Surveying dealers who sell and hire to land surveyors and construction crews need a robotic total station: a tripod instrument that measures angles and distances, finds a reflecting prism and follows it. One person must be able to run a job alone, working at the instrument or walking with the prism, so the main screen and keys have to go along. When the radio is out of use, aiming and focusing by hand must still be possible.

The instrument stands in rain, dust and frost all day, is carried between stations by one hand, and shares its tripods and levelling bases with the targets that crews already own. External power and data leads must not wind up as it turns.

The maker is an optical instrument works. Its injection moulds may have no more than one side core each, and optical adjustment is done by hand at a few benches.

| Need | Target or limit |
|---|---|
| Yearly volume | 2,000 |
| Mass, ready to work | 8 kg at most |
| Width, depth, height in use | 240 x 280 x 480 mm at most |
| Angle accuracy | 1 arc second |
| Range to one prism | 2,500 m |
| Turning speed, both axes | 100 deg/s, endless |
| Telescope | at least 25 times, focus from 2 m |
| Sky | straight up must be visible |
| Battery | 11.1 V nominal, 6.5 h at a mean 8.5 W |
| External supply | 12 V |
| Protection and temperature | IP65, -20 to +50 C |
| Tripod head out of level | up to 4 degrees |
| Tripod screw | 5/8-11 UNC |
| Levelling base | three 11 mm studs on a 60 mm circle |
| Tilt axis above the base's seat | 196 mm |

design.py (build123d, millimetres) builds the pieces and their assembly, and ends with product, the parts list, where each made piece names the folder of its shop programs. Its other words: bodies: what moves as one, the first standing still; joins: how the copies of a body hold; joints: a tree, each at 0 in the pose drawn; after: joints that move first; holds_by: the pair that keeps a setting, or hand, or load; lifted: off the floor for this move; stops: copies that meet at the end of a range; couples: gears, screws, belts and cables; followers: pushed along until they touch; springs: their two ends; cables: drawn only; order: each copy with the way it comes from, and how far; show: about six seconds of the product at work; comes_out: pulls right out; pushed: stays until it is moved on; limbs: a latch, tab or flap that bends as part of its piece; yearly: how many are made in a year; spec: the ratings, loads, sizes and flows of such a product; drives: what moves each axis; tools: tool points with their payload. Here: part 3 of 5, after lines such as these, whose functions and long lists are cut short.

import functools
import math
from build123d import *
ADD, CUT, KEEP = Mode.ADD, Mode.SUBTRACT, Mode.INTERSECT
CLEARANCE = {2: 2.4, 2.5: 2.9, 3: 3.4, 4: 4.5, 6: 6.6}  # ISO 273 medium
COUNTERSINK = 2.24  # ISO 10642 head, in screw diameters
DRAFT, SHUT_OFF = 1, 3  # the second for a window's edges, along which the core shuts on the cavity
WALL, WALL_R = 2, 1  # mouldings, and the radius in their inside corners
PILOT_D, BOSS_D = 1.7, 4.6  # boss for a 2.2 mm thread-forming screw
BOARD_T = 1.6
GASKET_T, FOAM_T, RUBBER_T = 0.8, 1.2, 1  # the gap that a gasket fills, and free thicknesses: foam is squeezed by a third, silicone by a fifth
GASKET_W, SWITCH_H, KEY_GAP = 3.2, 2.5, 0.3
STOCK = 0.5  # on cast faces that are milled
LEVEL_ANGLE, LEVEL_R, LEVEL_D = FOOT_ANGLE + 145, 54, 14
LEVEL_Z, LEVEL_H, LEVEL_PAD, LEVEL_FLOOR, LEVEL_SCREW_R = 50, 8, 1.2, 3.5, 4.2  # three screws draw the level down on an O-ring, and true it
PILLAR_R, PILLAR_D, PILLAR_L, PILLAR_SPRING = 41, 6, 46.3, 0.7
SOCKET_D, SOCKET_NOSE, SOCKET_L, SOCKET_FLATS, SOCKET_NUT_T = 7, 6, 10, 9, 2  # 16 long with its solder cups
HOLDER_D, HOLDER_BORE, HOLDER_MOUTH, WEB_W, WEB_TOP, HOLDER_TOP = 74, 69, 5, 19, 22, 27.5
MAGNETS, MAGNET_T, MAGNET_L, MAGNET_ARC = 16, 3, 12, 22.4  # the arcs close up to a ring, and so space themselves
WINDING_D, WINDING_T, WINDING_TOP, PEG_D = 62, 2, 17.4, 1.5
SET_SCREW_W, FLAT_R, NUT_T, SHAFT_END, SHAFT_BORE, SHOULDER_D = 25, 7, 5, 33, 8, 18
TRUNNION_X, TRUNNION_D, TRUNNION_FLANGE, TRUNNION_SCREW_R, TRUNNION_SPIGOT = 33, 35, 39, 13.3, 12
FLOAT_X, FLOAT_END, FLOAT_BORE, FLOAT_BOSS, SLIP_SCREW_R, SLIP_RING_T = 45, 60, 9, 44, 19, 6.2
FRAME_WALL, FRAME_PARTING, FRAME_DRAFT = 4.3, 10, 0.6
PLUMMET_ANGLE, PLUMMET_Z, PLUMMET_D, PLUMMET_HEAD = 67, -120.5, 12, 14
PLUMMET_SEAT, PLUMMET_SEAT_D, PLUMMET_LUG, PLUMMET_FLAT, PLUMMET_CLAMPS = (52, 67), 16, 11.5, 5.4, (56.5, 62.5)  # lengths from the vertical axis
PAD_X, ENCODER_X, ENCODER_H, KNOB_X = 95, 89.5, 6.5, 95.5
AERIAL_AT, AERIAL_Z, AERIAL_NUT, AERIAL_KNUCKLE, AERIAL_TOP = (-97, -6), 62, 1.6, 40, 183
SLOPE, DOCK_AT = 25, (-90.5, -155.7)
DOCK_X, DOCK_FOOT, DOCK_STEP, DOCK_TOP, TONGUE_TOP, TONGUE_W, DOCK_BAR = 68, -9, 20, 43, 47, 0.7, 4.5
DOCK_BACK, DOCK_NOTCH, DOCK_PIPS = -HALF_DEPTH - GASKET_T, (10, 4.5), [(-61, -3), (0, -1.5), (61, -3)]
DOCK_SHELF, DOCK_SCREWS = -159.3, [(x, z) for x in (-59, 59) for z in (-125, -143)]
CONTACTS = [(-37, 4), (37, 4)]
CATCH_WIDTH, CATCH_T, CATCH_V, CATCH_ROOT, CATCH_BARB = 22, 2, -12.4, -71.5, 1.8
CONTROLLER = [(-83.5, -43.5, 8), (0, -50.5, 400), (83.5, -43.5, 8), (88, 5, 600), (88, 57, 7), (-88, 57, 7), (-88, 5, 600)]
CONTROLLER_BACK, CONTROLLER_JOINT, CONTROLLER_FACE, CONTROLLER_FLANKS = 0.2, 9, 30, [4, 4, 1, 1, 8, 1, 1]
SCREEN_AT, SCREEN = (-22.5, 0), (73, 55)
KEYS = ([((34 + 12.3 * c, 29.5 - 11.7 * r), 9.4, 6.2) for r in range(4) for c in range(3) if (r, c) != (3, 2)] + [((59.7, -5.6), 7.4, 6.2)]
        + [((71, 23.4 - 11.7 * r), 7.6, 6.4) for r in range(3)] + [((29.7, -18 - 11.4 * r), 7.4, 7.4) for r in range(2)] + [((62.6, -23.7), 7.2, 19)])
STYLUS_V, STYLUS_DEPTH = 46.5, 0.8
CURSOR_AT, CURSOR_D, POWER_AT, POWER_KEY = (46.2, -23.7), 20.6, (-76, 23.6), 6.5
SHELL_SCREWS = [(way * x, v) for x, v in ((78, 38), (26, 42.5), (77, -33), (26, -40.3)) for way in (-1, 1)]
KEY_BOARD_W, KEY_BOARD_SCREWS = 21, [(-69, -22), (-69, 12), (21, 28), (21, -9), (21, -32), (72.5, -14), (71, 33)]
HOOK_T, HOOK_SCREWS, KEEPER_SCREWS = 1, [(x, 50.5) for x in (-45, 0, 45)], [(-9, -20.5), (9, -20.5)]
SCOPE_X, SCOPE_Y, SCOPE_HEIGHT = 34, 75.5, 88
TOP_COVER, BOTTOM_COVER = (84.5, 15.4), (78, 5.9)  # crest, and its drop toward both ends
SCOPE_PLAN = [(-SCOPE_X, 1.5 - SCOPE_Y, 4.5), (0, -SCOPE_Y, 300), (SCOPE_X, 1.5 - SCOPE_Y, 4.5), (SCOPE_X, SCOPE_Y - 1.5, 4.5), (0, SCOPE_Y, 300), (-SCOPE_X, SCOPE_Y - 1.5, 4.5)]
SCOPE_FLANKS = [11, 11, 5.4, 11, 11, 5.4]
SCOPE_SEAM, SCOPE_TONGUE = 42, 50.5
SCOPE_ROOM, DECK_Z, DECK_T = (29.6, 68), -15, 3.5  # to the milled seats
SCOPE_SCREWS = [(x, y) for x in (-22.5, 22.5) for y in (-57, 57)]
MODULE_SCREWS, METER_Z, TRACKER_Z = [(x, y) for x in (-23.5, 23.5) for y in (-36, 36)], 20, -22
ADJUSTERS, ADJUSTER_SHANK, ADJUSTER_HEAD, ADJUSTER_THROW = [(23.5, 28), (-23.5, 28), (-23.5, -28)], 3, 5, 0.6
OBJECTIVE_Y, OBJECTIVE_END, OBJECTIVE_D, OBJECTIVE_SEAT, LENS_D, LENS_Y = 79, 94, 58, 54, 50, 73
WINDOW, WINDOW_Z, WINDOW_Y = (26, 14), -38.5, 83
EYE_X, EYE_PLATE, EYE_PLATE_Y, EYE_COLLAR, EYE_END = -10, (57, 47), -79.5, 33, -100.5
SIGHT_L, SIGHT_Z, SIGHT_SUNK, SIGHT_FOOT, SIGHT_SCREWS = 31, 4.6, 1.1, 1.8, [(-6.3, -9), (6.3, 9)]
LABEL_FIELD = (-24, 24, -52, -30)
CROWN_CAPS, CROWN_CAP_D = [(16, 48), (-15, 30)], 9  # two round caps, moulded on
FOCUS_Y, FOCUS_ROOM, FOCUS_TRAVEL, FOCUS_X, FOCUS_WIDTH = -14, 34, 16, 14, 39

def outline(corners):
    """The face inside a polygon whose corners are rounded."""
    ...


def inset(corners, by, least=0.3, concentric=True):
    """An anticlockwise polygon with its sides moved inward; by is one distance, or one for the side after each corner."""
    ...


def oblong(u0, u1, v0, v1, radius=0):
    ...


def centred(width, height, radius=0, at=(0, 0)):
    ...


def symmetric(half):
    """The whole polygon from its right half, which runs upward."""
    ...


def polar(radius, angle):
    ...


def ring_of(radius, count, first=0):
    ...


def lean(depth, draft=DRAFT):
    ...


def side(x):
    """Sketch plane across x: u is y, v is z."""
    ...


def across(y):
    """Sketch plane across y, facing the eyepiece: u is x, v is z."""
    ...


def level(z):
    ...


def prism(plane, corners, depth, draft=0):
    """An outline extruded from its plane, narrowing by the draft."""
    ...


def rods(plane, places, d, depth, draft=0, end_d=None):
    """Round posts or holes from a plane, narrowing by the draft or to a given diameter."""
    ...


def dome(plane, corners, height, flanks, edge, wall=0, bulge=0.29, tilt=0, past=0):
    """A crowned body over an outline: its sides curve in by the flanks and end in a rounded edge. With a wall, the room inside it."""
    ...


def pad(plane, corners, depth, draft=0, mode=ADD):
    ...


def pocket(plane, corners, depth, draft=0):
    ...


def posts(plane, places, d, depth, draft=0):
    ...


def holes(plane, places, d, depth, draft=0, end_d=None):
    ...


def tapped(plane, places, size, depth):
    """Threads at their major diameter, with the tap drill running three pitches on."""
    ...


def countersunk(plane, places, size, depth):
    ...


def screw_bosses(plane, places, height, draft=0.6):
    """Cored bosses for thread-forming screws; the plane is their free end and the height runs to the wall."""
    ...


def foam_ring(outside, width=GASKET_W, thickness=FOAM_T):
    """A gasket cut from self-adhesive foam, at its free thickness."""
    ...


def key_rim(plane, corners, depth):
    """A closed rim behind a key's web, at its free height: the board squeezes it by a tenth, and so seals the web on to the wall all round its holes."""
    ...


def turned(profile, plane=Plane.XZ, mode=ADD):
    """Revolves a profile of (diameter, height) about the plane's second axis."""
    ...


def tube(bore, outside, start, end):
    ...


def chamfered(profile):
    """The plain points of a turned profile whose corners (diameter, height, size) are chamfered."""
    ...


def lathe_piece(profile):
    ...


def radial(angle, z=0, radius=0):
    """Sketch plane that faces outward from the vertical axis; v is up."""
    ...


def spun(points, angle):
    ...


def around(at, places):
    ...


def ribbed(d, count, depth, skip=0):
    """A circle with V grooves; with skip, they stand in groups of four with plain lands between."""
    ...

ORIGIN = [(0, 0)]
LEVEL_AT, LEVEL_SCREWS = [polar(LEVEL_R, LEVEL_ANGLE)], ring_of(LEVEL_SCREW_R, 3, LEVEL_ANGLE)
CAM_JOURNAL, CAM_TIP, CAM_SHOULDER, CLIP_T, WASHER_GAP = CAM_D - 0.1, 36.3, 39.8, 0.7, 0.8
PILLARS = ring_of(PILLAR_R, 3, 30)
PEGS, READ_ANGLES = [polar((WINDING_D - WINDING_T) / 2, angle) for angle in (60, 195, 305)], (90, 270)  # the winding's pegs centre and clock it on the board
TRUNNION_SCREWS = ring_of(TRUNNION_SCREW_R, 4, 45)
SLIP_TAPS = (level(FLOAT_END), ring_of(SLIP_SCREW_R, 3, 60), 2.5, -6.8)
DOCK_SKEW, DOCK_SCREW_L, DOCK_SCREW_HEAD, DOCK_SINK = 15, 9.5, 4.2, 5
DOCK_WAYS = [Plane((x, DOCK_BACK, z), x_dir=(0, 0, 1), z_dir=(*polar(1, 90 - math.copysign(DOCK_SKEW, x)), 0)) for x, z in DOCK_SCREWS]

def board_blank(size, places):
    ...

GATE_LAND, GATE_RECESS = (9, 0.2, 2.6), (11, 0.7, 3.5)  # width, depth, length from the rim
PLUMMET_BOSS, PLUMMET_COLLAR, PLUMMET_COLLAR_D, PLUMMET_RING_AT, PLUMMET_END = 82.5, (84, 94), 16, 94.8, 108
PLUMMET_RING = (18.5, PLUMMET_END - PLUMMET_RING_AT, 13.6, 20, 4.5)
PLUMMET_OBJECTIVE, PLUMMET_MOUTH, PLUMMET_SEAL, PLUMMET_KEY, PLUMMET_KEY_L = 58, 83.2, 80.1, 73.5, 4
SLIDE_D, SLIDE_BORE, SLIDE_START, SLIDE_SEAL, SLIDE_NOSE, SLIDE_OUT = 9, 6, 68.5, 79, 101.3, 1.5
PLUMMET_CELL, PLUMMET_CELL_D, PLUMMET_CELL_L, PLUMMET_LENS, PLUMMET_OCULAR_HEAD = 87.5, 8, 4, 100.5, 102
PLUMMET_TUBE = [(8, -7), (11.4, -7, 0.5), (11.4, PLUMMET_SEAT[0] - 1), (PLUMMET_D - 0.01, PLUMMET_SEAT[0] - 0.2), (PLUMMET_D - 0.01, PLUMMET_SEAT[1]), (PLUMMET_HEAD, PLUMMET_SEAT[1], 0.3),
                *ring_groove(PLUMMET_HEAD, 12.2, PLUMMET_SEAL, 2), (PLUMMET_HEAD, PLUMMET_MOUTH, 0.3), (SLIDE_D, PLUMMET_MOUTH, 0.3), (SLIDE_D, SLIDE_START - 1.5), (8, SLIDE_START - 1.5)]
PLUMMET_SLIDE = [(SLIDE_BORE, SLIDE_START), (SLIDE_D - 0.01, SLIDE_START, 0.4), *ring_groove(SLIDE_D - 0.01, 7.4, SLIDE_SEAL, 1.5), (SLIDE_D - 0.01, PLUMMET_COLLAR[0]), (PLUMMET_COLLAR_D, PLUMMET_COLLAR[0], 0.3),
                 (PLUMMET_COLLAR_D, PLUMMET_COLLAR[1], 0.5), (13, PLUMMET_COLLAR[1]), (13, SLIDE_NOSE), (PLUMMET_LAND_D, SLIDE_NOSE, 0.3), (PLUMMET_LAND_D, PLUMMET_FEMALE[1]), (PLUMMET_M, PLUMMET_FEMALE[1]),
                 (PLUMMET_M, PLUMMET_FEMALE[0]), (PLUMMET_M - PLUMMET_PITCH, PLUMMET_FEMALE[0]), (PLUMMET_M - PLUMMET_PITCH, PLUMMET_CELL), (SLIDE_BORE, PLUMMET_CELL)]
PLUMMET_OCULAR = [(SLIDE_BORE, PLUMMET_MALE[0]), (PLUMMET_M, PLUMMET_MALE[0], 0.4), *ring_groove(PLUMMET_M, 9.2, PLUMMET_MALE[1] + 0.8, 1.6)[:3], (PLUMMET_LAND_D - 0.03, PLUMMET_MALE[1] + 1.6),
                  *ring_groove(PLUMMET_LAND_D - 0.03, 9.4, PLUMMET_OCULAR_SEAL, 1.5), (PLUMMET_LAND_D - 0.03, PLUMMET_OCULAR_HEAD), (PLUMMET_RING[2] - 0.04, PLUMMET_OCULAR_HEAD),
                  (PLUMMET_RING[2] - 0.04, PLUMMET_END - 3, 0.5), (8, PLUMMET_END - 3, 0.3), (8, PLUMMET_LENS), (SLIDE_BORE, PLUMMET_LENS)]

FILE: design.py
PLUMMET_PORT = (across(-PLUMMET_D / 2), ORIGIN, 6, -4)  # looks down the spindle
PLUMMET_FLAT_CUT = (side(-PLUMMET_D / 2), oblong(-5, 5, PLUMMET_CLAMPS[0] - 2, PLUMMET_CLAMPS[1] + 2), PLUMMET_D / 2 - PLUMMET_FLAT)
PLUMMET_KEY_TAP = (across(-PLUMMET_HEAD / 2), [(0, PLUMMET_KEY)], 2, (SLIDE_D - PLUMMET_HEAD) / 2 - 0.3)
SLIDE_KEYWAY = (across(-SLIDE_D / 2), oblong(-1.01, 1.01, PLUMMET_KEY - 1 - SLIDE_OUT, PLUMMET_KEY + 2.2, 1), (SLIDE_BORE - SLIDE_D) / 2 - 0.3)
RETICLE_TAPS = [(radial(90 * k, PLUMMET_CELL + PLUMMET_CELL_L / 2, PLUMMET_COLLAR_D / 2), ORIGIN, 2, (PLUMMET_CELL_D - PLUMMET_COLLAR_D) / 2) for k in range(4)]


def make_plummet_tube():
    with BuildPart() as barrel:
        turned(chamfered(PLUMMET_TUBE))
        pocket(*PLUMMET_FLAT_CUT)
        holes(*PLUMMET_PORT)
        holes(*PLUMMET_KEY_TAP)
    return barrel.part


def make_plummet_slide():
    with BuildPart() as slide:
        turned(chamfered(PLUMMET_SLIDE))
        pocket(*SLIDE_KEYWAY)
        for tap in RETICLE_TAPS:
            holes(*tap)
    return slide.part


def make_plummet_ocular():
    return lathe_piece(PLUMMET_OCULAR)


def eye_ring(d, height, bore, ribs, pupil, skirt=None):
    """A ribbed ring with a dished end, glued on an eyepiece."""
    with BuildPart() as ring:
        pad(level(0), ribbed(d, ribs, 0.6), height, 2)
        turned([(0, height - 1.4), (pupil + 1, height - 1.4), (pupil + 5, height), (d - 5, height), (d + 1, height - 3), (d + 1, height + 1), (0, height + 1)], mode=CUT)
        holes(level(0), ORIGIN, bore + 2 * lean(height - 3, FRAME_DRAFT), height - 3, end_d=bore)
        holes(level(0), ORIGIN, pupil, height)
        if skirt:
            holes(level(0), ORIGIN, *skirt, FRAME_DRAFT)
    return ring.part


def make_plummet_ring():
    return eye_ring(*PLUMMET_RING)


# ---------------------------------------------------------------- dock
DOCK = Plane((0, *DOCK_AT), x_dir=(1, 0, 0), z_dir=(0, *polar(1, 180 - SLOPE)))
DOCK_PILOTS = [(way.offset(0.5), ORIGIN, PILOT_D, -6) for way in DOCK_WAYS]


def on_dock(v, w):
    """The y and z of a point of the dock's slope."""
    point = DOCK.from_local_coords((0, v, w))
    return point.Y, point.Z


DOCK_HEEL, DOCK_HEAD = on_dock(DOCK_FOOT, -10.5), on_dock(DOCK_TOP, TONGUE_W)


def over_heel(y, height=0):
    """The y and z of a point above the dock's drafted underside."""
    return y, DOCK_HEEL[1] - lean(y - DOCK_HEEL[0]) + height


SHELF_T, SHELF_R = 1.7, 0.7

DOCK_GASKET = oblong(0.2 - DOCK_X, DOCK_X - 0.2, DOCK_SHELF, DOCK_HEAD[1] - 0.4, 0.5)
CATCH_SLOT = (across(DOCK_BACK), oblong(-CATCH_WIDTH / 2 - 1.8, CATCH_WIDTH / 2 + 1.8, -175, DOCK_HEEL[1] + CATCH_T + 5), 30, SHUT_OFF)


def make_dock_gasket():
    return foam_ring(DOCK_GASKET)


def dock_form(wall=0):
    profile = [(*on_dock(DOCK_FOOT, 0), 1.5), (*DOCK_HEEL, 2), over_heel(-55), (-55, DOCK_HEAD[1] - 0.3), DOCK_HEAD, on_dock(DOCK_TOP, DOCK_BAR), (*on_dock(DOCK_STEP, DOCK_BAR), 1), on_dock(DOCK_STEP, 0)]
    with BuildPart() as form:
        pad(side(-75), inset(profile[:4] + [(*on_dock(DOCK_TOP - 2.8, DOCK_BAR), WALL_R)] + profile[6:], wall, WALL_R + 0.2) if wall else profile, 150)
        if not wall:
            pad(DOCK.offset(TONGUE_W), oblong(-75, 75, DOCK_TOP - 1, TONGUE_TOP), DOCK_BAR - TONGUE_W)
        pad(across(DOCK_BACK + wall), oblong(wall - DOCK_X, DOCK_X - wall, -175, -100), 35, DRAFT, KEEP)
        if wall == WALL:
            fillet([edge for edge in form.edges() if edge.center().Y < DOCK_BACK and abs(edge.center().X) > DOCK_X / 2], WALL_R)
        pocket(DOCK.offset(-wall), inset(centred(DOCK_NOTCH[0], 2 * DOCK_NOTCH[1], 0, (0, DOCK_STEP)), -wall), 8, -3)
    return form.part


def dock_moulding():
    with BuildPart() as dock:
        add(dock_form())
        add(dock_form(WALL), mode=CUT)
        with BuildPart() as shelf:  # parts the sealed room from the catch's
            pad(across(DOCK_BACK), oblong(-DOCK_X, DOCK_X, DOCK_SHELF, DOCK_SHELF + SHELF_T), 30, -FRAME_DRAFT)
            add(dock_form(WALL / 2), mode=KEEP)
        fillet([edge for edge in dock.edges(Select.NEW) if edge.center().Y < DOCK_BACK - 1], SHELF_R)
        with BuildPart() as bosses:
            posts(across(DOCK_BACK), [(x - math.copysign(0.7, x), z) for x, z in DOCK_SCREWS], BOSS_D + 0.6, 25, -0.6)
            add(dock_form(WALL / 2), mode=KEEP)
        add(rods(DOCK, DOCK_PIPS, 4.5, CONTROLLER_BACK, end_d=3.5))  # the controller rests on these
        with BuildPart(mode=CUT) as corners:  # of the bar
            pad(DOCK, oblong(-75, 75, DOCK_STEP - 1, DOCK_STEP + 3), DOCK_BAR + 1)
            pocket(DOCK, oblong(-DOCK_X, DOCK_X, DOCK_STEP - 0.2, 60, 4), DOCK_BAR + 1)
        pocket(DOCK.offset(DOCK_BAR), oblong(-75, 75, DOCK_TOP - 2.6, DOCK_TOP - 1.4), -0.3, 35)
        for u, v in CONTACTS:
            pocket(DOCK, centred(33, 24, 4, (u, v + 1)), -0.25, 30)
            y, z = on_dock(v, 0)
            pocket(across(y - 4), centred(23, 7.5, 2, (u, z)), -9)
            pocket(DOCK, centred(31.6, 15.6, 3.3, (u, v)), -0.6, 30)
        pocket(*CATCH_SLOT)
    return dock.part


def make_dock():
    with BuildPart() as dock:
        add(dock_moulding())
        for hole in DOCK_PILOTS:
            holes(*hole)
    return dock.part


CATCH_REAR, CATCH_FIN = DOCK_BACK - 0.4, DOCK_SHELF - 0.15
# The keeper's lip is bent to stand square to the catch's arm, so that a pull on the controller does not lift the barb.
LIP_V, LIP_L, LIP_W, LIP_R = -16.5, 3, 22, 1
LIP_ROOT = around((LIP_V, CONTROLLER_BACK + LIP_R), [polar(LIP_R, SLOPE - 90)])[0]


def on_lip(run, off=0):
    """The v and w of a point so far along the lip's inner face, and so far off it."""
    return around(LIP_ROOT, spun([(run, off)], SLOPE))[0]


BARB_ROOT, BARB_TIP = on_lip(LIP_L + 0.7, 0.2), on_lip(LIP_L - CATCH_BARB, 0.2)
CATCH = [over_heel(CATCH_REAR), over_heel(CATCH_REAR, 2 * WALL), over_heel(CATCH_ROOT + 2, 2 * WALL), (CATCH_ROOT + 2, CATCH_FIN), (CATCH_ROOT, CATCH_FIN), (*over_heel(CATCH_ROOT, CATCH_T), 1),
         (*on_dock(CATCH_V + CATCH_T, -3), 3), on_dock(CATCH_V + CATCH_T, 2), on_dock(CATCH_V + 1.2, 4.8), on_dock(CATCH_V + 0.1, 4.8), on_dock(*on_lip(LIP_L - CATCH_BARB, 1.2)), on_dock(*BARB_TIP),
         on_dock(*BARB_ROOT), on_dock(CATCH_V + 0.1, 0.5), (*on_dock(CATCH_V, -2.9), 2)]
CATCH_WING = [over_heel(CATCH_ROOT + 0.5, WALL + 0.05), over_heel(CATCH_REAR - 0.5, WALL + 0.05), over_heel(CATCH_REAR - 0.5, 2 * WALL - 0.3), over_heel(CATCH_ROOT + 0.5, 2 * WALL - 0.3)]


def make_dock_catch():
    """A sprung arm under the dock: its barb holds the controller's keeper, and a finger presses it up to let go."""
    with BuildPart() as catch:
        for way in (1, -1):
            pad(side(0), inset(CATCH, -0.05), way * CATCH_WIDTH / 2, 0.5)
            pad(side(way * 10), CATCH_WING, way * 9, 0.5)
    return catch.part


# ---------------------------------------------------------------- controller, drawn on the dock's slope
INNER_FACE = CONTROLLER_FACE - WALL
KEY_BOARD = [(-70, -35, 2), (10, -35, 2), (14, -37, 2), (69.5, -37, 2), (72, -27, 2), (78.5, -20, 2), (78.5, 31.5, 2), (74, 36.5, 2), (14, 36.5, 2), (10, 33.5, 2), (-82, 33.5, 2), (-82, -24, 2)]
KEY_SWITCHES = [at for at, *_ in KEYS] + around(CURSOR_AT, ring_of(6.8, 4))
SHELL_SEAT, BACK_RIM, SHELL_GASKET = CONTROLLER_JOINT - 2.5, CONTROLLER_JOINT - GASKET_T, inset(CONTROLLER, 0.2)
BACK_POCKETS = [(oblong(-DOCK_X - 1, DOCK_X + 1, DOCK_STEP - 6, TONGUE_TOP, 1.5), DOCK_BAR + 0.3), (oblong(-12.5, 12.5, LIP_V, CATCH_V + CATCH_T + 4, 1), 6.3)]  # take the dock's bar and its catch


def front_shell_form(wall=0):
    return dome(level(CONTROLLER_JOINT), CONTROLLER, CONTROLLER_FACE - CONTROLLER_JOINT, CONTROLLER_FLANKS, 4, wall, bulge=0.4, past=1 if wall else 0)


def make_controller_front():
    face = level(CONTROLLER_FACE)
    with BuildPart() as shell:
        add(front_shell_form())
        add(front_shell_form(WALL), mode=CUT)
        pocket(face, centred(*SCREEN, 1.5, SCREEN_AT), -WALL)
        loft([face * outline(centred(SCREEN[0] + 4.5, SCREEN[1] + 4.5, 3, SCREEN_AT)), face.offset(-1.3) * outline(centred(*SCREEN, 1.5, SCREEN_AT))], mode=CUT)
        add([prism(face, centred(width + 0.5, height + 0.5, 2.2, at), -WALL) for at, width, height in KEYS], mode=CUT)
        holes(face, [CURSOR_AT], CURSOR_D + 0.5, -WALL)
        pocket(face, centred(POWER_KEY + 0.5, POWER_KEY + 0.5, 1.7, POWER_AT), -WALL)
        pocket(face, oblong(-95, POWER_AT[0] + 5, POWER_AT[1] - 5, POWER_AT[1] + 5, 2), -0.7)
        for k in range(6):
            pocket(face, centred(1.6, 2.4, 0.5, (69 + 2.6 * k, STYLUS_V)), -STYLUS_DEPTH, 3)
        screw_bosses(level(CONTROLLER_JOINT), SHELL_SCREWS, INNER_FACE - CONTROLLER_JOINT)
        screw_bosses(level(KEY_BOARD_W + BOARD_T), KEY_BOARD_SCREWS, INNER_FACE - KEY_BOARD_W - BOARD_T)
    return shell.part


def back_shell_form(wall=0):
    with BuildPart() as form:
        add(dome(level(BACK_RIM), CONTROLLER, CONTROLLER_BACK - BACK_RIM, 0.8, 2.5, wall, bulge=0.4, past=1 if wall else 0))
        for corners, floor in BACK_POCKETS:
            pocket(level(floor + wall), inset(corners, -wall), -10, -DRAFT)
    return form.part


def make_controller_back():
    back = level(CONTROLLER_BACK)
    with BuildPart() as shell:
        add(back_shell_form())
        add(back_shell_form(WALL), mode=CUT)
        posts(level(CONTROLLER_JOINT), SHELL_SCREWS, 7.6, CONTROLLER_BACK + 1 - CONTROLLER_JOINT, -DRAFT)
        pocket(level(BACK_POCKETS[0][1]), BACK_POCKETS[0][0], -10, -DRAFT)  # two of the bosses stand on this pocket's floor
        holes(level(SHELL_SEAT), SHELL_SCREWS, 4.8, -8, -DRAFT)
        holes(level(SHELL_SEAT), SHELL_SCREWS, 2.5, 3)
        posts(back.offset(7.5), HOOK_SCREWS + KEEPER_SCREWS, BOSS_D, -6, -DRAFT)
        holes(back, HOOK_SCREWS + KEEPER_SCREWS, PILOT_D, 6.3)
        for at in CONTACTS:
            pocket(back, centred(22.2, 6.2, 1, at), WALL)
    return shell.part


def make_shell_gasket():
    return foam_ring(SHELL_GASKET)  # 50 kPa: between its eight screws the back lifts 0.05, which leaves 29 % of squeeze


def make_controller_hook():
    with BuildPart() as hook:  # hangs behind the dock's tongue
        pad(level(0), oblong(-55, 55, TONGUE_TOP - 1.8, 54, 1.5), HOOK_T)
        holes(level(0), HOOK_SCREWS, 2.5, HOOK_T)
    return hook.part


def keeper_flat(lip_end):
    return symmetric([(17, -24.5, 1.5), (17, LIP_V - 1.2, 1), (LIP_W / 2, LIP_V - 1.2, 0.5), (LIP_W / 2, lip_end)])


def make_controller_keeper():
    with BuildPart() as keeper:  # the dock's catch snaps over its lip
        pad(level(0), keeper_flat(LIP_V), HOOK_T)
        bend = Axis((0, LIP_V, HOOK_T + LIP_R), (1, 0, 0))
        root = across(LIP_V) * outline(oblong(-LIP_W / 2, LIP_W / 2, 0, HOOK_T))
        revolve(root, bend, SLOPE)
        extrude(root.rotate(bend, SLOPE), LIP_L, dir=(0, *polar(1, SLOPE)))
        holes(level(0), KEEPER_SCREWS, 2.5, HOOK_T)
    return keeper.part


MAT = [(24, -36.3, 2), (68.5, -36.3, 2), (68.5, -10, 1), (77.3, -6, 2), (77.3, 29, 2), (66.3, 29, 1), (66.3, 35, 2), (24, 35, 2)]
KEY_WEB, PIP = 1, INNER_FACE - KEY_BOARD_W - BOARD_T - SWITCH_H - KEY_GAP
KEY_RIM_H = KEY_BOARD_W + BOARD_T - INNER_FACE + KEY_WEB


def make_keymat():
    inner = level(INNER_FACE)
    with BuildPart() as mat:
        pad(inner, MAT, -KEY_WEB)
        add([prism(inner, centred(width, height, 2, at), WALL + 1.8, 4) for at, width, height in KEYS])
        turned(chamfered([(0, INNER_FACE), (CURSOR_D, INNER_FACE), (CURSOR_D, CONTROLLER_FACE + 2, 1), (CURSOR_D - 6, CONTROLLER_FACE + 2), (0, CONTROLLER_FACE + 1.2)]), Plane.XZ.shift_origin((CURSOR_AT[0], 0, 0)).offset(-CURSOR_AT[1]))
        posts(inner, KEY_SWITCHES, 3, -PIP)
        key_rim(inner.offset(-KEY_WEB), MAT, KEY_RIM_H)
    return mat.part


def make_power_key():
    inner = level(INNER_FACE)
    with BuildPart() as key:
        pad(inner, centred(POWER_KEY + 4, POWER_KEY + 4, 2, POWER_AT), -KEY_WEB)
        key_rim(inner.offset(-KEY_WEB), centred(POWER_KEY + 4, POWER_KEY + 4, 2, POWER_AT), KEY_RIM_H)
        pad(inner, centred(POWER_KEY, POWER_KEY, 1.5, POWER_AT), WALL + 0.6, 4)
        posts(inner, [POWER_AT], 3, -PIP)
    return key.part


def make_controller_board():
    with BuildPart() as board:
        pad(level(0), KEY_BOARD, BOARD_T)
        holes(level(0), KEY_BOARD_SCREWS, 2.4, BOARD_T)
    return board.part


# ---------------------------------------------------------------- telescope
SEAM_LINE = symmetric([(45, 0), (45, SCOPE_SEAM), (25.5, SCOPE_SEAM, 2), (18.5, SCOPE_TONGUE, 2)])
SCOPE_RIM = SCOPE_SEAM + GASKET_T
SCOPE_TAPS = [(level(way * SCOPE_RIM), SCOPE_SCREWS, 2.5, -way * 6) for way in (1, -1)] + [(level(METER_Z), MODULE_SCREWS, 2.5, -6.5), (level(TRACKER_Z), MODULE_SCREWS, 2.5, 6.5)]
ADJUSTER_BORES = [(level(METER_Z), ADJUSTERS, ADJUSTER_SHANK, -6), (level(TRACKER_Z), ADJUSTERS, ADJUSTER_SHANK, 6)]
MODULE_POSTS = [oblong(x - 2.8, x + 2.8, *sorted((y + math.copysign(2.8, y), y - math.copysign(10.8 if x < 0 or y > 0 else 2.8, y))), 2.7) for x, y in MODULE_SCREWS]
FOCUS_SCREWS = [(x, FOCUS_Y + 6) for x in (-6, 6)]
SCOPE_THREADS = [(side(way * TRUNNION_X), TRUNNION_SCREWS, 3, -way * 6.5) for way in (1, -1)] + [(level(DECK_Z), FOCUS_SCREWS, 3, -DECK_T)]
EYE_THREAD, EYE_PITCH, EYE_FACE, EYE_SHOULDER, EYE_PILOT, EYE_PILOT_END = 20, 1, SCOPE_Y - 1, 26, 21, SCOPE_Y - 3
EYE_SPOT = (across(-SCOPE_Y), [(EYE_X, 0)], EYE_SHOULDER + 1, EYE_FACE - SCOPE_Y)
EYE_PILOT_BORE = (across(-EYE_FACE), [(EYE_X, 0)], EYE_PILOT, EYE_PILOT_END - EYE_FACE)
EYE_BORE = (across(-SCOPE_Y), [(EYE_X, 0)], EYE_THREAD, -8.5)
WINDOW_SEAT = (across(WINDOW_Y), centred(WINDOW[0] + 2, WINDOW[1] + 2, 2, (0, WINDOW_Z)), 1.5)
SPLITTER_Y, SPLITTER, FOCUS_WALL = 41, 30, 4
# Seats of the beam splitter, the focus frame and the erecting prism: cast proud
SEATS = [centred(SPLITTER + 0.1, SPLITTER + 0.1, 5, (0, SPLITTER_Y)), oblong(-FOCUS_WIDTH / 2, FOCUS_WIDTH / 2, FOCUS_Y - FOCUS_WALL - 0.05, FOCUS_Y + FOCUS_ROOM + FOCUS_WALL + 0.05, 5),
         oblong(-18.05, 9.05, -64, -45.95, 5)]
FENCE_H = 3
FENCES = [*(centred(3, 12, 1, (x, SPLITTER_Y)) for x in (-16, 16)), centred(18, 3, 1, (0, SPLITTER_Y - 16)), centred(26, 3, 1, (0, FOCUS_Y - FOCUS_WALL - 1)),
          centred(3, 5, 1, (-19, -55)), centred(3, 5, 1, (10, -55)), centred(10, 3, 1, (-4, -45))]


def scope_form(crest, crown, wall=0):
    """One half of the telescope as a solid, or the room in its cover."""
    with BuildPart() as form:
        add(dome(level(0), SCOPE_PLAN, SCOPE_HEIGHT, SCOPE_FLANKS, 0, wall))
        arches = [[(-45, -1), (45, -1), (45, top - 6.5), (0, top + 4, 150), (-45, top - 6.5)] for top in (crest - wall - crown, crest - wall, crest - wall - crown)]
        loft([across(y) * outline(arch) for y, arch in zip((-80, 0, 80), arches)], mode=KEEP)
        fillet(form.faces().sort_by(Axis.Z)[-1].edges(), max(2.5 - wall, 0.8))
    return form.part


def scope_room(way, less=0):
    """What the die forms above or below the deck."""
    x, y = SCOPE_ROOM
    with BuildPart() as room:
        start = DECK_Z - STOCK - less if way > 0 else DECK_Z - DECK_T + less
        pad(level(start), inset(oblong(-x + 0.3, x - 0.3, -y + 0.3, y - 0.3, 3), -less), way * 75, -FRAME_DRAFT)
    return room.part


@functools.cache
def scope_casting():
    deck = DECK_Z - DECK_T / 2
    with BuildPart() as body:
        add(dome(level(0), SCOPE_PLAN, SCOPE_HEIGHT, SCOPE_FLANKS, 0))
        pad(across(90), SEAM_LINE, 180, mode=KEEP)
        mirror(about=Plane.XY)
        posts(across(OBJECTIVE_Y + STOCK), ORIGIN, OBJECTIVE_D + 3, 9.5, -14)
        pad(across(WINDOW_Y), symmetric([(15.8, WINDOW_Z - 10, 3), (16.8, -20)]), 12, -DRAFT)
        holes(across(OBJECTIVE_Y + STOCK), ORIGIN, OBJECTIVE_D + 1, -8)
        add([scope_room(1), scope_room(-1)], mode=CUT)
        for way in (1, -1):
            end = way * SCOPE_RIM
            posts(level(end), SCOPE_SCREWS, 5.6, deck - end, -FRAME_DRAFT)
            for x, y in SCOPE_SCREWS:
                pad(level(end - way * 3), centred(8, 2, 0, (x + math.copysign(4.5, x), y)), deck - end + way * 3, -FRAME_DRAFT)
            for x in (-1, 1):  # the walls are thicker where the trunnions bear
                pad(level(way * 19), centred(3, 38, 1, (x * (SCOPE_ROOM[0] - 0.6), 0)), deck - way * 19, -FRAME_DRAFT)
        for end in (METER_Z + STOCK, TRACKER_Z - STOCK):
            for corners in MODULE_POSTS:
                pad(level(end), corners, deck - end, -FRAME_DRAFT)
        for corners in SEATS:
            pad(level(DECK_Z + STOCK), inset(corners, 0.6), -3 * STOCK, -3)
        for corners in FENCES:
            pad(level(DECK_Z + FENCE_H), corners, -FENCE_H - 2 * STOCK, -2)
        holes(level(DECK_Z + STOCK), [(0, SPLITTER_Y)], 22, -DECK_T - STOCK, 3)  # light to the tracker
        pocket(level(DECK_Z), oblong(12.5, 18.5, -64, -46, 2.5), -DECK_T, 3)  # leads to the lower bay
        holes(across(OBJECTIVE_Y + STOCK), ORIGIN, OBJECTIVE_SEAT - 1, 16, 1.5)
        pocket(across(WINDOW_Y), centred(*WINDOW, 2, (0, WINDOW_Z)), 17, 1.5)
    return body.part


def make_telescope_body():
    with BuildPart() as body:
        add(scope_casting())
        for way in (1, -1):
            holes(side(way * TRUNNION_X), ORIGIN, TRUNNION_D + 1, way * 2)
        holes(side(-TRUNNION_X), ORIGIN, TRUNNION_SPIGOT, 2 * TRUNNION_X)
        holes(across(OBJECTIVE_Y), ORIGIN, OBJECTIVE_D + 1, -2)
        holes(across(OBJECTIVE_Y), ORIGIN, OBJECTIVE_SEAT, 15.5)
        pocket(*WINDOW_SEAT)
        for corners in SEATS:
            pocket(level(DECK_Z), corners, FENCE_H)
        for end, way in ((METER_Z, 1), (TRACKER_Z, -1)):
            for corners in MODULE_POSTS:
                pocket(level(end), inset(corners, -0.1), way * STOCK)
        for hole in (EYE_SPOT, EYE_PILOT_BORE, EYE_BORE, *ADJUSTER_BORES):
            holes(*hole)
        for taps in SCOPE_TAPS:
            tapped(*taps)
        for threads in SCOPE_THREADS:
            holes(*threads)
    return body.part


# Each screw has a sealing washer, and a soft plug closes its well level with the low side of the mouth, so that no rain stands in it.
SCOPE_SCREW_Z, SCOPE_WELL, PLUG_L, PLUG_TOPS = SCOPE_RIM + 3, 5.2, 6, (74, 72.7)


def make_telescope_gasket():
    with BuildPart() as gasket:  # 30 Shore A, at its free thickness: 0.3 MPa on the seam is 5.5 MPa under the screws' washers
        add(dome(level(0), SCOPE_PLAN, SCOPE_HEIGHT, SCOPE_FLANKS, 0, 0.2))
        add(dome(level(0), SCOPE_PLAN, SCOPE_HEIGHT, SCOPE_FLANKS, 0, 2.4), mode=CUT)
        pad(across(90), inset(SEAM_LINE, -RUBBER_T), 180, mode=KEEP)
        pocket(across(90), SEAM_LINE, 180)
    return gasket.part


SCOPE_GATE_X = 32.7  # each cover is gated on a flat land above its gasket, which the upright hides


def scope_cover(crest, crown):
    width, _, height = GATE_LAND
    with BuildPart() as cover:
        add(scope_form(crest, crown))
        add(scope_form(crest, crown, WALL), mode=CUT)
        pocket(across(90), inset(SEAM_LINE, -GASKET_T), 180)
        pad(level(SCOPE_RIM), oblong(SCOPE_GATE_X - 1.2, SCOPE_GATE_X, -width / 2, width / 2, 0.4), height, DRAFT)
        with BuildPart() as wells:
            posts(level(SCOPE_RIM), SCOPE_SCREWS, 7.8, 40, -FRAME_DRAFT)
            add(scope_form(crest, crown, WALL / 2), mode=KEEP)
        holes(level(SCOPE_SCREW_Z), SCOPE_SCREWS, SCOPE_WELL, 40, -FRAME_DRAFT)
        holes(level(SCOPE_RIM), SCOPE_SCREWS, CLEARANCE[2.5], 3)
        pad(level(crest - SIGHT_SUNK - 0.3), centred(20, SIGHT_L + 3, 1.5), 0.3 - WALL, 3)
        pocket(level(crest - SIGHT_SUNK), centred(17.4, SIGHT_L + 0.4, 0.5), 2)
        posts(level(crest - SIGHT_SUNK - 7.5), SIGHT_SCREWS, BOSS_D, 6, -DRAFT)
        holes(level(crest - SIGHT_SUNK), SIGHT_SCREWS, PILOT_D, -5.8)
    return cover.part


def make_top_cover():
    crest, crown = TOP_COVER
    with BuildPart() as cover:
        add(scope_cover(crest, crown))
        add(prism(level(crest - 20), oblong(*LABEL_FIELD, 2), 22) - scope_form(crest - 0.3, crown), mode=CUT)
        with BuildPart() as caps:
            posts(level(crest - 15), CROWN_CAPS, CROWN_CAP_D, 15, 3)
            add(scope_form(crest + 0.4, crown), mode=KEEP)
            add(scope_form(crest - WALL / 2, crown), mode=CUT)
    return cover.part


def make_bottom_cover():
    return scope_cover(*BOTTOM_COVER)


SIGHT_HOLES = (level(SIGHT_FOOT), SIGHT_SCREWS, 2.7, -SIGHT_FOOT)  # wide enough to aim the sight before its screws are tightened


def sight_moulding():
    """A peep tube for coarse aiming, on a foot."""
    section = symmetric([(8.5, 0), (8.5, SIGHT_FOOT, 0.3), (3.9, SIGHT_FOOT, 0.3), (3.4, SIGHT_Z + 3.6, 1.5)])
    with BuildPart() as sight:
        for way in (1, -1):
            add(Solid.make_loft([(across(0) * outline(section)).outer_wire(), (across(way * SIGHT_L / 2) * outline(inset(section, 0.16))).outer_wire()], ruled=True))
        for way in (1, -1):
            holes(across(0), [(0, SIGHT_Z)], 3.4, way * SIGHT_L / 2, -FRAME_DRAFT)
    return sight.part


def make_sight():
    with BuildPart() as sight:
        add(sight_moulding())
        holes(*SIGHT_HOLES)
    return sight.part


LENS_T, LENS_RING_T, LENS_THREAD = 10, 3, 52  # an O-ring in the thread's relief seals and centres the lens
LENS_THREAD_END = LENS_Y + LENS_T + 5.5  # its mouth is chamfered
OBJECTIVE_CELL = [(46, OBJECTIVE_Y - 11), (OBJECTIVE_SEAT - 0.05, OBJECTIVE_Y - 11, 0.6), (OBJECTIVE_SEAT - 0.05, OBJECTIVE_Y), (OBJECTIVE_D, OBJECTIVE_Y), (OBJECTIVE_D, OBJECTIVE_END, 1.2),
                  (LENS_THREAD + 0.6, OBJECTIVE_END, 0.4), (LENS_THREAD + 0.6, LENS_THREAD_END + 0.5), (LENS_THREAD, LENS_THREAD_END), (LENS_THREAD, LENS_Y + LENS_T - 1.5),
                  (LENS_THREAD + 0.4, LENS_Y + LENS_T - 1.5), (LENS_THREAD + 0.4, LENS_Y + LENS_T - 3.5), (LENS_D + 0.05, LENS_Y + LENS_T - 3.5),
                  (LENS_D + 0.05, LENS_Y), (46, LENS_Y)]
LENS_RING = [(47, 0), (LENS_THREAD, 0), (LENS_THREAD, LENS_RING_T, 0.4), (47, LENS_RING_T, 0.8)]
SPANNER_SLOTS = (level(LENS_RING_T), centred(LENS_THREAD + 2, 2), -1)


def make_objective_cell():
    return lathe_piece(OBJECTIVE_CELL)


def make_lens_ring():
    with BuildPart() as ring:
        turned(chamfered(LENS_RING))
        pocket(*SPANNER_SLOTS)
    return ring.part


def eye_plate_form(wall=0):
    width, height = EYE_PLATE
    corners = symmetric([(width / 2 - 6, -height / 2, 4), (width / 2, 9 - height / 2, 8), (width / 2, height / 2 - 9, 8), (width / 2 - 6, height / 2, 4)])
    return dome(across(-71), corners, -71 - EYE_PLATE_Y, 0.45, 1, wall, bulge=0.5, past=1 if wall else 0)


def scope_whole():
    with BuildPart() as whole:
        add(dome(level(0), SCOPE_PLAN, SCOPE_HEIGHT, SCOPE_FLANKS, 0))
        mirror(about=Plane.XY)
    return whole.part


def make_eyepiece_plate():
    with BuildPart() as plate:
        add(eye_plate_form())
        add(eye_plate_form(WALL), mode=CUT)
        posts(across(-72), [(EYE_X, 0)], EYE_SHOULDER + 4.5, 6, -DRAFT)
        add(scope_whole(), mode=CUT)
        holes(across(EYE_PLATE_Y), [(EYE_X, 0)], EYE_SHOULDER + 0.5, -8, 0.6)
    return plate.part


# The eyepiece's pieces lie along their own z, with heights toward the eye from the tilt axis.
# The barrel seats on metal, centred by a pilot. The ocular runs on a land with an O-ring
EYE_SEAT, EYE_NECK, EYE_NOSE, OCULAR_D, OCULAR_THREAD, OCULAR_LAND = 0.1 - EYE_PLATE_Y, 87.5, 93, 12.5, 16, 20
EYEPIECE_RING = (27, -EYE_END - EYE_NECK - 1, OCULAR_LAND, 24, 7, (OCULAR_LAND + 2.6, EYE_NOSE - EYE_NECK))
RETICLE_SEAT, OCULAR_SEAT, OCULAR_PITCH, OCULAR_TRAVEL, OCULAR_STOP, OCULAR_SEAL = 74.5, 82.5, 0.75, 0.6, 85.2, 89.5
BARREL_MALE, BARREL_FEMALE, OCULAR_MALE = (67.5, EYE_PILOT_END - 1.5), (77.5, 82), (77.5, 81.2)
EYE_BARREL = [(10, BARREL_MALE[0]), (EYE_THREAD, BARREL_MALE[0], 0.7), (EYE_THREAD, BARREL_MALE[1]), (18.6, BARREL_MALE[1]), (18.6, EYE_PILOT_END), (EYE_PILOT - 0.02, EYE_PILOT_END), (EYE_PILOT - 0.02, EYE_FACE),
              (EYE_SHOULDER, EYE_FACE, 0.3), (EYE_SHOULDER, EYE_SEAT), (EYE_COLLAR, EYE_SEAT, 0.3), (EYE_COLLAR, EYE_SEAT + 2.5, 0.4), (EYE_COLLAR - 3, EYE_SEAT + 2.5), (EYE_COLLAR - 3, EYE_NECK, 1),
              (OCULAR_LAND + 2.2, EYE_NECK), (OCULAR_LAND + 2.2, EYE_NOSE), (OCULAR_LAND, EYE_NOSE, 0.5), (OCULAR_LAND, BARREL_FEMALE[1]), (OCULAR_THREAD, BARREL_FEMALE[1]), (OCULAR_THREAD, BARREL_FEMALE[0]),
              (OCULAR_THREAD + 0.4, BARREL_FEMALE[0]), (OCULAR_THREAD + 0.4, BARREL_FEMALE[0] - 1.5), (OCULAR_D + 0.1, BARREL_FEMALE[0] - 1.5), (OCULAR_D + 0.1, RETICLE_SEAT), (10, RETICLE_SEAT)]
OCULAR_GROOVES = [(17.6, OCULAR_STOP, 1 + OCULAR_TRAVEL), (18.4, OCULAR_SEAL, 0.75)]  # floor, middle, half width
OCULAR = [(10, OCULAR_MALE[0]), (OCULAR_THREAD, OCULAR_MALE[0], 0.6), (OCULAR_THREAD, OCULAR_MALE[1]), (14.8, OCULAR_MALE[1]), (14.8, OCULAR_MALE[1] + 1.5), (OCULAR_LAND - 0.03, OCULAR_MALE[1] + 1.5),
          *(point for floor, z, half in OCULAR_GROOVES for point in ((OCULAR_LAND - 0.03, z - half), (floor, z - half), (floor, z + half), (OCULAR_LAND - 0.03, z + half))),
          (OCULAR_LAND - 0.03, -EYE_END - 3, 0.5), (OCULAR_D + 0.1, -EYE_END - 3, 0.3), (OCULAR_D + 0.1, OCULAR_SEAT), (10, OCULAR_SEAT)]
OCULAR_STOP_TAP = (across(1.5 - EYE_COLLAR / 2), [(0, OCULAR_STOP)], 2, -6)


def make_eyepiece_barrel():
    with BuildPart() as barrel:
        turned(chamfered(EYE_BARREL))
        holes(*OCULAR_STOP_TAP)
    return barrel.part


def make_ocular():
    return lathe_piece(OCULAR)


def make_eyepiece_ring():
    return eye_ring(*EYEPIECE_RING)


# Focus. Objective f 105 and focus lens f -64 make f 266 together, and 30 x with the f 9 ocular
# The frame's window, the lens and its seat pass the whole cone of the 40 aperture.
# The carriage rides on a bush 18 long, with the lead screw 7 beside it, and its fork on a second rod; two sprung balls hold it on one side of both rods in either face.
FOCUS_TOP, FOCUS_LIGHT, FOCUS_LENS, ROD_D, CARRIAGE_T, CARRIAGE_PLATE = 12, 22, 16, 4, FOCUS_ROOM - FOCUS_TRAVEL, 8
ROD_Z, LEAD_Z, LEAD_TIP, LEAD_END, BUSH_X, PLUNGER_L = -2.5, 4.5, 2, FOCUS_WALL + FOCUS_ROOM - 0.4, 10, 5
RODS = [(way * FOCUS_X, ROD_Z) for way in (1, -1)]
FOCUS_SECTION = [(FOCUS_Y - FOCUS_WALL, DECK_Z), (FOCUS_Y + FOCUS_ROOM + FOCUS_WALL, DECK_Z), (FOCUS_Y + FOCUS_ROOM + FOCUS_WALL, FOCUS_TOP), (FOCUS_Y + FOCUS_ROOM, FOCUS_TOP), (FOCUS_Y + FOCUS_ROOM, DECK_Z + 3),
                 (FOCUS_Y, DECK_Z + 3), (FOCUS_Y, FOCUS_TOP), (FOCUS_Y - FOCUS_WALL, FOCUS_TOP)]
FOCUS_FACE, FOCUS_LENGTH = across(FOCUS_Y - FOCUS_WALL), FOCUS_ROOM + 2 * FOCUS_WALL
FOCUS_BORES = [(FOCUS_FACE, ORIGIN, FOCUS_LIGHT, -FOCUS_LENGTH), (FOCUS_FACE, RODS, ROD_D, -FOCUS_LENGTH), (FOCUS_FACE, [(FOCUS_X, LEAD_Z)], 5, -FOCUS_WALL),
               (FOCUS_FACE.offset(FOCUS_WALL - FOCUS_LENGTH), [(FOCUS_X, LEAD_Z)], LEAD_TIP, -FOCUS_WALL)]
FOCUS_SINKS = (level(DECK_Z + 3), FOCUS_SCREWS, 3, -3)
CARRIAGE = (36, 20)
CARRIAGE_STEP = (level(CARRIAGE_T), oblong(-CARRIAGE[0], BUSH_X, -CARRIAGE[1], CARRIAGE[1]), CARRIAGE_PLATE - CARRIAGE_T)  # the carriage's own y points down
CARRIAGE_FORK = (level(CARRIAGE_PLATE), oblong(-CARRIAGE[0] / 2 - 4, 2.5 - FOCUS_X, -ROD_Z - ROD_D / 2, ROD_D / 2 - ROD_Z, 1.6), -CARRIAGE_PLATE)
CARRIAGE_BORES = [(level(CARRIAGE_PLATE), ORIGIN, FOCUS_LENS + 0.1, -CARRIAGE_PLATE), (level(CARRIAGE_T), [(FOCUS_X, -ROD_Z)], ROD_D, -CARRIAGE_T),
                  (level(CARRIAGE_T), [(FOCUS_X, -LEAD_Z)], CLEARANCE[3], 6 - CARRIAGE_T), (level(6), [(FOCUS_X, -LEAD_Z)], 3, -6)]
PLUNGER_TAPS = (across(CARRIAGE[1] / 2), [(FOCUS_X, CARRIAGE_T / 2), (-FOCUS_X, CARRIAGE_PLATE / 2)], 2, CARRIAGE[1] / 2 + ROD_Z - 1)


def make_focus_frame():
    with BuildPart() as frame:
        pad(side(-FOCUS_WIDTH / 2), FOCUS_SECTION, FOCUS_WIDTH)
        for bore in FOCUS_BORES:
            holes(*bore)
        countersunk(*FOCUS_SINKS)
    return frame.part


def make_focus_carriage():
    with BuildPart() as carriage:
        pad(level(0), centred(*CARRIAGE), CARRIAGE_T)
        pocket(*CARRIAGE_STEP)
        pocket(*CARRIAGE_FORK)
        for bore in (*CARRIAGE_BORES, PLUNGER_TAPS):
            holes(*bore)
    return carriage.part


METER, TRACKER = (38, 100, 30), (38, 92, 26)
SCOPE_BOARD, SCOPE_BOARD_HOLES, SCOPE_BOARD_Z = (36, 84), [(x, y) for x in (-13.5, 13.5) for y in (-37, 37)], METER_Z + METER[2] + 4
WEIGHT, WEIGHT_HOLES = (20, 28, 15), [(0, -8), (0, 8)]
WEIGHT_SEAT = Plane((-3, TRACKER[1] / 2, 11), x_dir=(0, 0, 1), z_dir=(0, 1, 0))  # on the tracker's rear face


ADJUSTER_L, ADJUSTER_H, ADJUSTER_PLAY = 5, 4, 0.03
ADJUSTER_SLOT = (level(ADJUSTER_H), centred(8, 1), -1)


def make_adjuster():
    """An eccentric that turns freely in its post, with 0.03 N m against the slackened module. Three of them shift it 0.6 either way (20 arc minutes) until its beam meets the cross hair;
    then its screws are tightened, and a drop of locking lacquer keeps each eccentric."""
    with BuildPart() as pin:
        posts(level(0), ORIGIN, ADJUSTER_HEAD, ADJUSTER_H)
        posts(level(0), [(ADJUSTER_THROW, 0)], ADJUSTER_SHANK - ADJUSTER_PLAY, -ADJUSTER_L)
        pocket(*ADJUSTER_SLOT)
    return pin.part


def make_telescope_board():
    return board_blank(SCOPE_BOARD, SCOPE_BOARD_HOLES)


def make_balance_weight():
    with BuildPart() as weight:
        pad(level(0), centred(*WEIGHT[:2]), WEIGHT[2])
        holes(level(0), WEIGHT_HOLES, CLEARANCE[3], WEIGHT[2])
    return weight.part


# ---------------------------------------------------------------- bought parts, to their outside sizes
HEADS = {2: (3.8, 1.5), 2.5: (4.5, 2), 3: (5.5, 2.5), 6: (10, 5)}  # ISO 4762 head and key

def hex_socket(z, key, depth):
    pocket(level(z), ring_of(key / math.sqrt(3), 6), -depth)


@functools.cache
def cap_screw(d, length):
    head, key = HEADS[d]
    with BuildPart() as screw:
        turned(chamfered([(0, -length), (d, -length, 0.1 * d), (d, 0), (head, 0), (head, d, 0.1 * d), (0, d)]))
        hex_socket(d, key, 0.55 * d)
    return screw.part


@functools.cache
def sunk_screw(d, length):
    with BuildPart() as screw:
        turned(chamfered([(0, -length), (d, -length, 0.1 * d), (d, (1 - COUNTERSINK) * d / 2), (COUNTERSINK * d, 0), (0, 0)]))
        hex_socket(0, 2, 1.3)
    return screw.part


@functools.cache
def tapping_screw(length):
    with BuildPart() as screw:
        turned([(0, -length), (0.4, -length), (2.2, 1.8 - length), (2.2, 0), (4.2, 0), (4.2, 1), (2.8, 1.8), (0, 1.8)])
        for size in ((2.2, 0.5), (0.5, 2.2)):
            pocket(level(1.8), centred(*size), -1)
    return screw.part


@functools.cache
def set_screw(d=3, length=5):
    with BuildPart() as screw:
        turned(chamfered([(0, -length), (d, -length, d / 6), (d, 0), (0, 0)]))
        hex_socket(0, d / 2, d * 2 / 3)
    return screw.part


def flanged_screw(d, length, head, height, flange, rim, key):
    """A socket screw with a flange, or with a captive washer."""
    with BuildPart() as screw:
        turned(chamfered([(0, -length), (d, -length, 0.1 * d), (d, 0), (flange, 0), (flange, rim), (head, rim), (head, height, 0.3), (0, height)]))
        hex_socket(height, key, 1.4)
    return screw.part


def dock_screw():
    with BuildPart() as screw:
        turned([(0, -DOCK_SCREW_L), (0.4, -DOCK_SCREW_L), (2.2, 1.8 - DOCK_SCREW_L), (2.2, 1.1 - DOCK_SCREW_HEAD / 2), (DOCK_SCREW_HEAD, 0), (0, 0)])
        for size in ((2.2, 0.5), (0.5, 2.2)):
            pocket(level(0), centred(*size), -0.8)
    return screw.part


def ball_plunger(d, length, stand):
    """Its ball stands out below z = 0."""
    with BuildPart() as plunger:
        posts(level(0), ORIGIN, d, length)
        with Locations((0, 0, d / 4 - stand)):
            Sphere(d / 4)
        hex_socket(length, d / 2, 1.2)
    return plunger.part


def lip_seal(shaft, outside, width):
    return lathe_piece([(shaft + 3, width), (shaft + 3, width - 1), (shaft, 0.8), (shaft, 0.3), (shaft + 1.5, 0.3), (shaft + 4.5, width - 1.2), (outside - 2, width - 1.2), (outside - 2, 0),
                        (outside + 0.1, 0), (outside + 0.1, width, 0.3)])


def winding():
    with BuildPart() as coil:
        turned(tube(WINDING_D - 2 * WINDING_T, WINDING_D, BOARD_T, WINDING_TOP))
        posts(level(BOARD_T), PEGS, PEG_D, -1.3)
    return coil.part


def tilt_sensor():
    """The liquid cell lies in the middle of a three-armed flange."""
    with BuildPart() as module:
        posts(level(0), ORIGIN, 44, 6.3)
        for k in range(3):
            pad(level(0), spun(oblong(15, PILLAR_R + 3, -4, 4, 3), 30 + 120 * k), 2.5)
        holes(level(0), PILLARS, 3.2, 2.5)
    return module.part


def bearing_rings(bore, outside, width):
    split, land = bore + 0.32 * (outside - bore), outside - 0.32 * (outside - bore)
    race = [(split, width * 0.4), (split - 1.5, width * 0.4), (split - 1.5, width * 0.6), (split, width * 0.6)]
    balls = [(split + 0.4, width * 0.6 - 0.02), (split - 1.46, width * 0.6 - 0.02), (split - 1.46, width * 0.4 + 0.02), (split + 0.4, width * 0.4 + 0.02)]
    outer = [(split + 0.4, 0.3), (land, 0.3), (land, 0), (outside, 0, 0.3), (outside, width, 0.3), (land, width), (land, width - 0.3), (split + 0.4, width - 0.3), *balls]
    return lathe_piece([(bore, 0), (split, 0), *race, (split, width), (bore, width)]), lathe_piece(outer)


def shaft_nut():
    with BuildPart() as nut:
        turned(chamfered([(15, 0), (25, 0, 0.8), (25, NUT_T, 0.8), (15, NUT_T)]))
        for k in range(4):
            pocket(level(0), spun(oblong(10.5, 14, -2, 2), 90 * k), NUT_T)
    return nut.part


def plain_ring(bore, outside, thickness):
    return lathe_piece(tube(bore, outside, 0, thickness))


def o_ring(bore, cord):
    with BuildPart() as seal:
        Torus((bore + cord) / 2, cord / 2)
    return seal.part


def e_clip():
    with BuildPart() as clip:
        turned(tube(4, 9, 0, CLIP_T))
        pocket(level(0), [(-1.7, 0), (1.7, 0), (2.6, 5), (-2.6, 5)], CLIP_T)
    return clip.part


def magnet():
    with BuildPart() as segment:
        revolve(Plane.XZ * outline(oblong(HOLDER_BORE / 2 - MAGNET_T, HOLDER_BORE / 2 - 0.03, WEB_W - 1 - MAGNET_L, WEB_W - 1)), Axis.Z, MAGNET_ARC)
    return segment.part


def lens(d, edge, sag):
    with BuildPart() as glass:
        with BuildSketch(Plane.XZ):
            with BuildLine():
                Polyline((0, edge + sag), (0, 0), (d / 2, 0), (d / 2, edge), (d * 0.46, edge))
                ThreePointArc((d * 0.46, edge), (d * 0.23, edge + sag * 0.75), (0, edge + sag))
            make_face()
        revolve(axis=Axis.Z)
    return glass.part


def slab(corners, start, thickness):
    with BuildPart() as part:
        pad(level(start), corners, thickness)
    return part.part


def eared_module(size, ears, places, hole):
    """A boxed module on a 2 mm flange."""
    with BuildPart() as module:
        pad(level(0), centred(*size[:2], 1.5), size[2])
        for ear in ears:
            pad(level(0), ear, 2)
        holes(level(0), places, hole, 2)
    return module.part


SLIDES_X = [True, False, True]  # which adjusters push across the telescope; the other pushes along it
ADJUSTER_HEADS = [(x, y - math.copysign(ADJUSTER_THROW, y)) if crosswise else (x - ADJUSTER_THROW, y) for (x, y), crosswise in zip(ADJUSTERS, SLIDES_X)]


def optical_module(size, way):
    """A module on a flange with oversize holes and a slot for each adjuster; way is -1 where it hangs upside down."""
    ears = [centred(55, 7, 2, (0, y)) for y in (-36, 36)] + [centred(13, 15, 1, (math.copysign(21, x), way * math.copysign(30.5, y))) for x, y in ADJUSTERS]
    with BuildPart() as module:
        add(eared_module(size, ears, MODULE_SCREWS, 2.5 + 2 * ADJUSTER_THROW + 0.1))
        for (x, y), crosswise in zip(ADJUSTERS, SLIDES_X):
            sizes = (ADJUSTER_HEAD + 0.05, ADJUSTER_HEAD + 2.6) if crosswise else (ADJUSTER_HEAD + 3.4, ADJUSTER_HEAD + 0.05)
            pocket(level(0), centred(*sizes, 2.4, (x, way * y)), 2)
    return module.part


def distance_meter():
    with BuildPart() as module:
        add(optical_module(METER, 1))
        posts(level(METER[2]), SCOPE_BOARD_HOLES, 6, SCOPE_BOARD_Z - METER_Z - METER[2])
        holes(level(SCOPE_BOARD_Z - METER_Z), SCOPE_BOARD_HOLES, 3, -6)
        posts(level(0), [(0, SPLITTER_Y)], 16, -4)
    return module.part


def tracker():
    with BuildPart() as module:
        add(optical_module(TRACKER, -1))
        holes(WEIGHT_SEAT, WEIGHT_HOLES, 3, -7)
        posts(level(0), [(0, -SPLITTER_Y)], 9, -3)
    return module.part


def focus_motor():
    return (lathe_piece([(0, -14), (10, -14, 0.4), (10, 0), (4.97, 0), (4.97, 2), (3.1, 2), (3.1, -5), (0, -5)]),
            lathe_piece([(0, -5), (3, -5), (3, LEAD_END), (LEAD_TIP - 0.03, LEAD_END), (LEAD_TIP - 0.03, FOCUS_LENGTH - 0.5, 0.3), (0, FOCUS_LENGTH - 0.5)]))


def erecting_prism():
    with BuildPart() as glass:
        pad(level(DECK_Z), [(-18, -66), (3, -66), (9, -60), (9, -46), (-12, -46), (-18, -52)], 24)
    return glass.part


def plummet_prism():
    """Its glass lies behind the mirrored face, which looks down and toward the eye."""
    with BuildPart() as glass:
        turned(tube(0, 7.95, -7, 4.5))
        pocket(side(-5), [(-5, -5), (5, 5), (-5, 5)], 10)
    return glass.part


def knob_encoder():
    with BuildPart() as body:
        pad(level(0), centred(12, 13.2), -ENCODER_H)
        turned(tube(6.05, 7, 0, 7))
    with BuildPart() as shaft:
        turned(chamfered([(0, 0), (6, 0), (6, 15, 0.4), (0, 15)]))
        pocket(level(7.3), oblong(-4, 4, 1.5, 4), 8)
    return body.part, shaft.part


def flat_slip_ring():
    """A brush plate on three posts, and the disc with the tracks, whose stem lies in the trunnion."""
    with BuildPart() as stator:
        posts(level(SLIP_RING_T - BOARD_T), ORIGIN, FLOAT_BOSS, BOARD_T)
        posts(level(0), SLIP_TAPS[1], 5.4, SLIP_RING_T - BOARD_T)
        pad(level(BOARD_T + 0.1), oblong(4, 15, -4, 4, 1), SLIP_RING_T - 2 * BOARD_T)
        holes(level(0), SLIP_TAPS[1], CLEARANCE[2.5], SLIP_RING_T)
    return stator.part, lathe_piece([(0, -8), (FLOAT_BORE - 0.05, -8, 0.4), (FLOAT_BORE - 0.05, -0.5), (12, -0.5), (12, 0), (31, 0), (31, BOARD_T), (0, BOARD_T)])


def base_socket():
    """Its face at z = 0 is the housing's outside; the solder cups are the thin end."""
    with BuildPart() as socket:
        turned(chamfered([(0, -SOCKET_L), (4.4, -SOCKET_L), (4.4, 3 - SOCKET_L), (SOCKET_D, 3 - SOCKET_L), (SOCKET_D, SOCKET_NOSE, 0.4), (0, SOCKET_NOSE)]))
        pad(level(-WALL), ring_of(SOCKET_FLATS / math.sqrt(3), 6, 30), -1.5)
    return socket.part


def socket_nut():
    with BuildPart() as nut:
        turned(chamfered([(SOCKET_D, 0), (11, 0), (11, SOCKET_NUT_T, 0.4), (SOCKET_D, SOCKET_NUT_T)]))
        pocket(level(SOCKET_NUT_T), centred(12, 1.2), -0.8)
    return nut.part


def circular_level():
    with BuildPart() as vial:
        turned(chamfered([(0, 0), (LEVEL_D, 0), (LEVEL_D, LEVEL_H, 0.6), (0, LEVEL_H)]))
        holes(level(0), LEVEL_SCREWS, 2, 4.2)
    return vial.part


def aerial_nut():
    with BuildPart() as nut:
        pad(level(0), ring_of(8 / math.sqrt(3), 6), AERIAL_NUT)
        holes(level(0), ORIGIN, 6.35, AERIAL_NUT)
    return nut.part
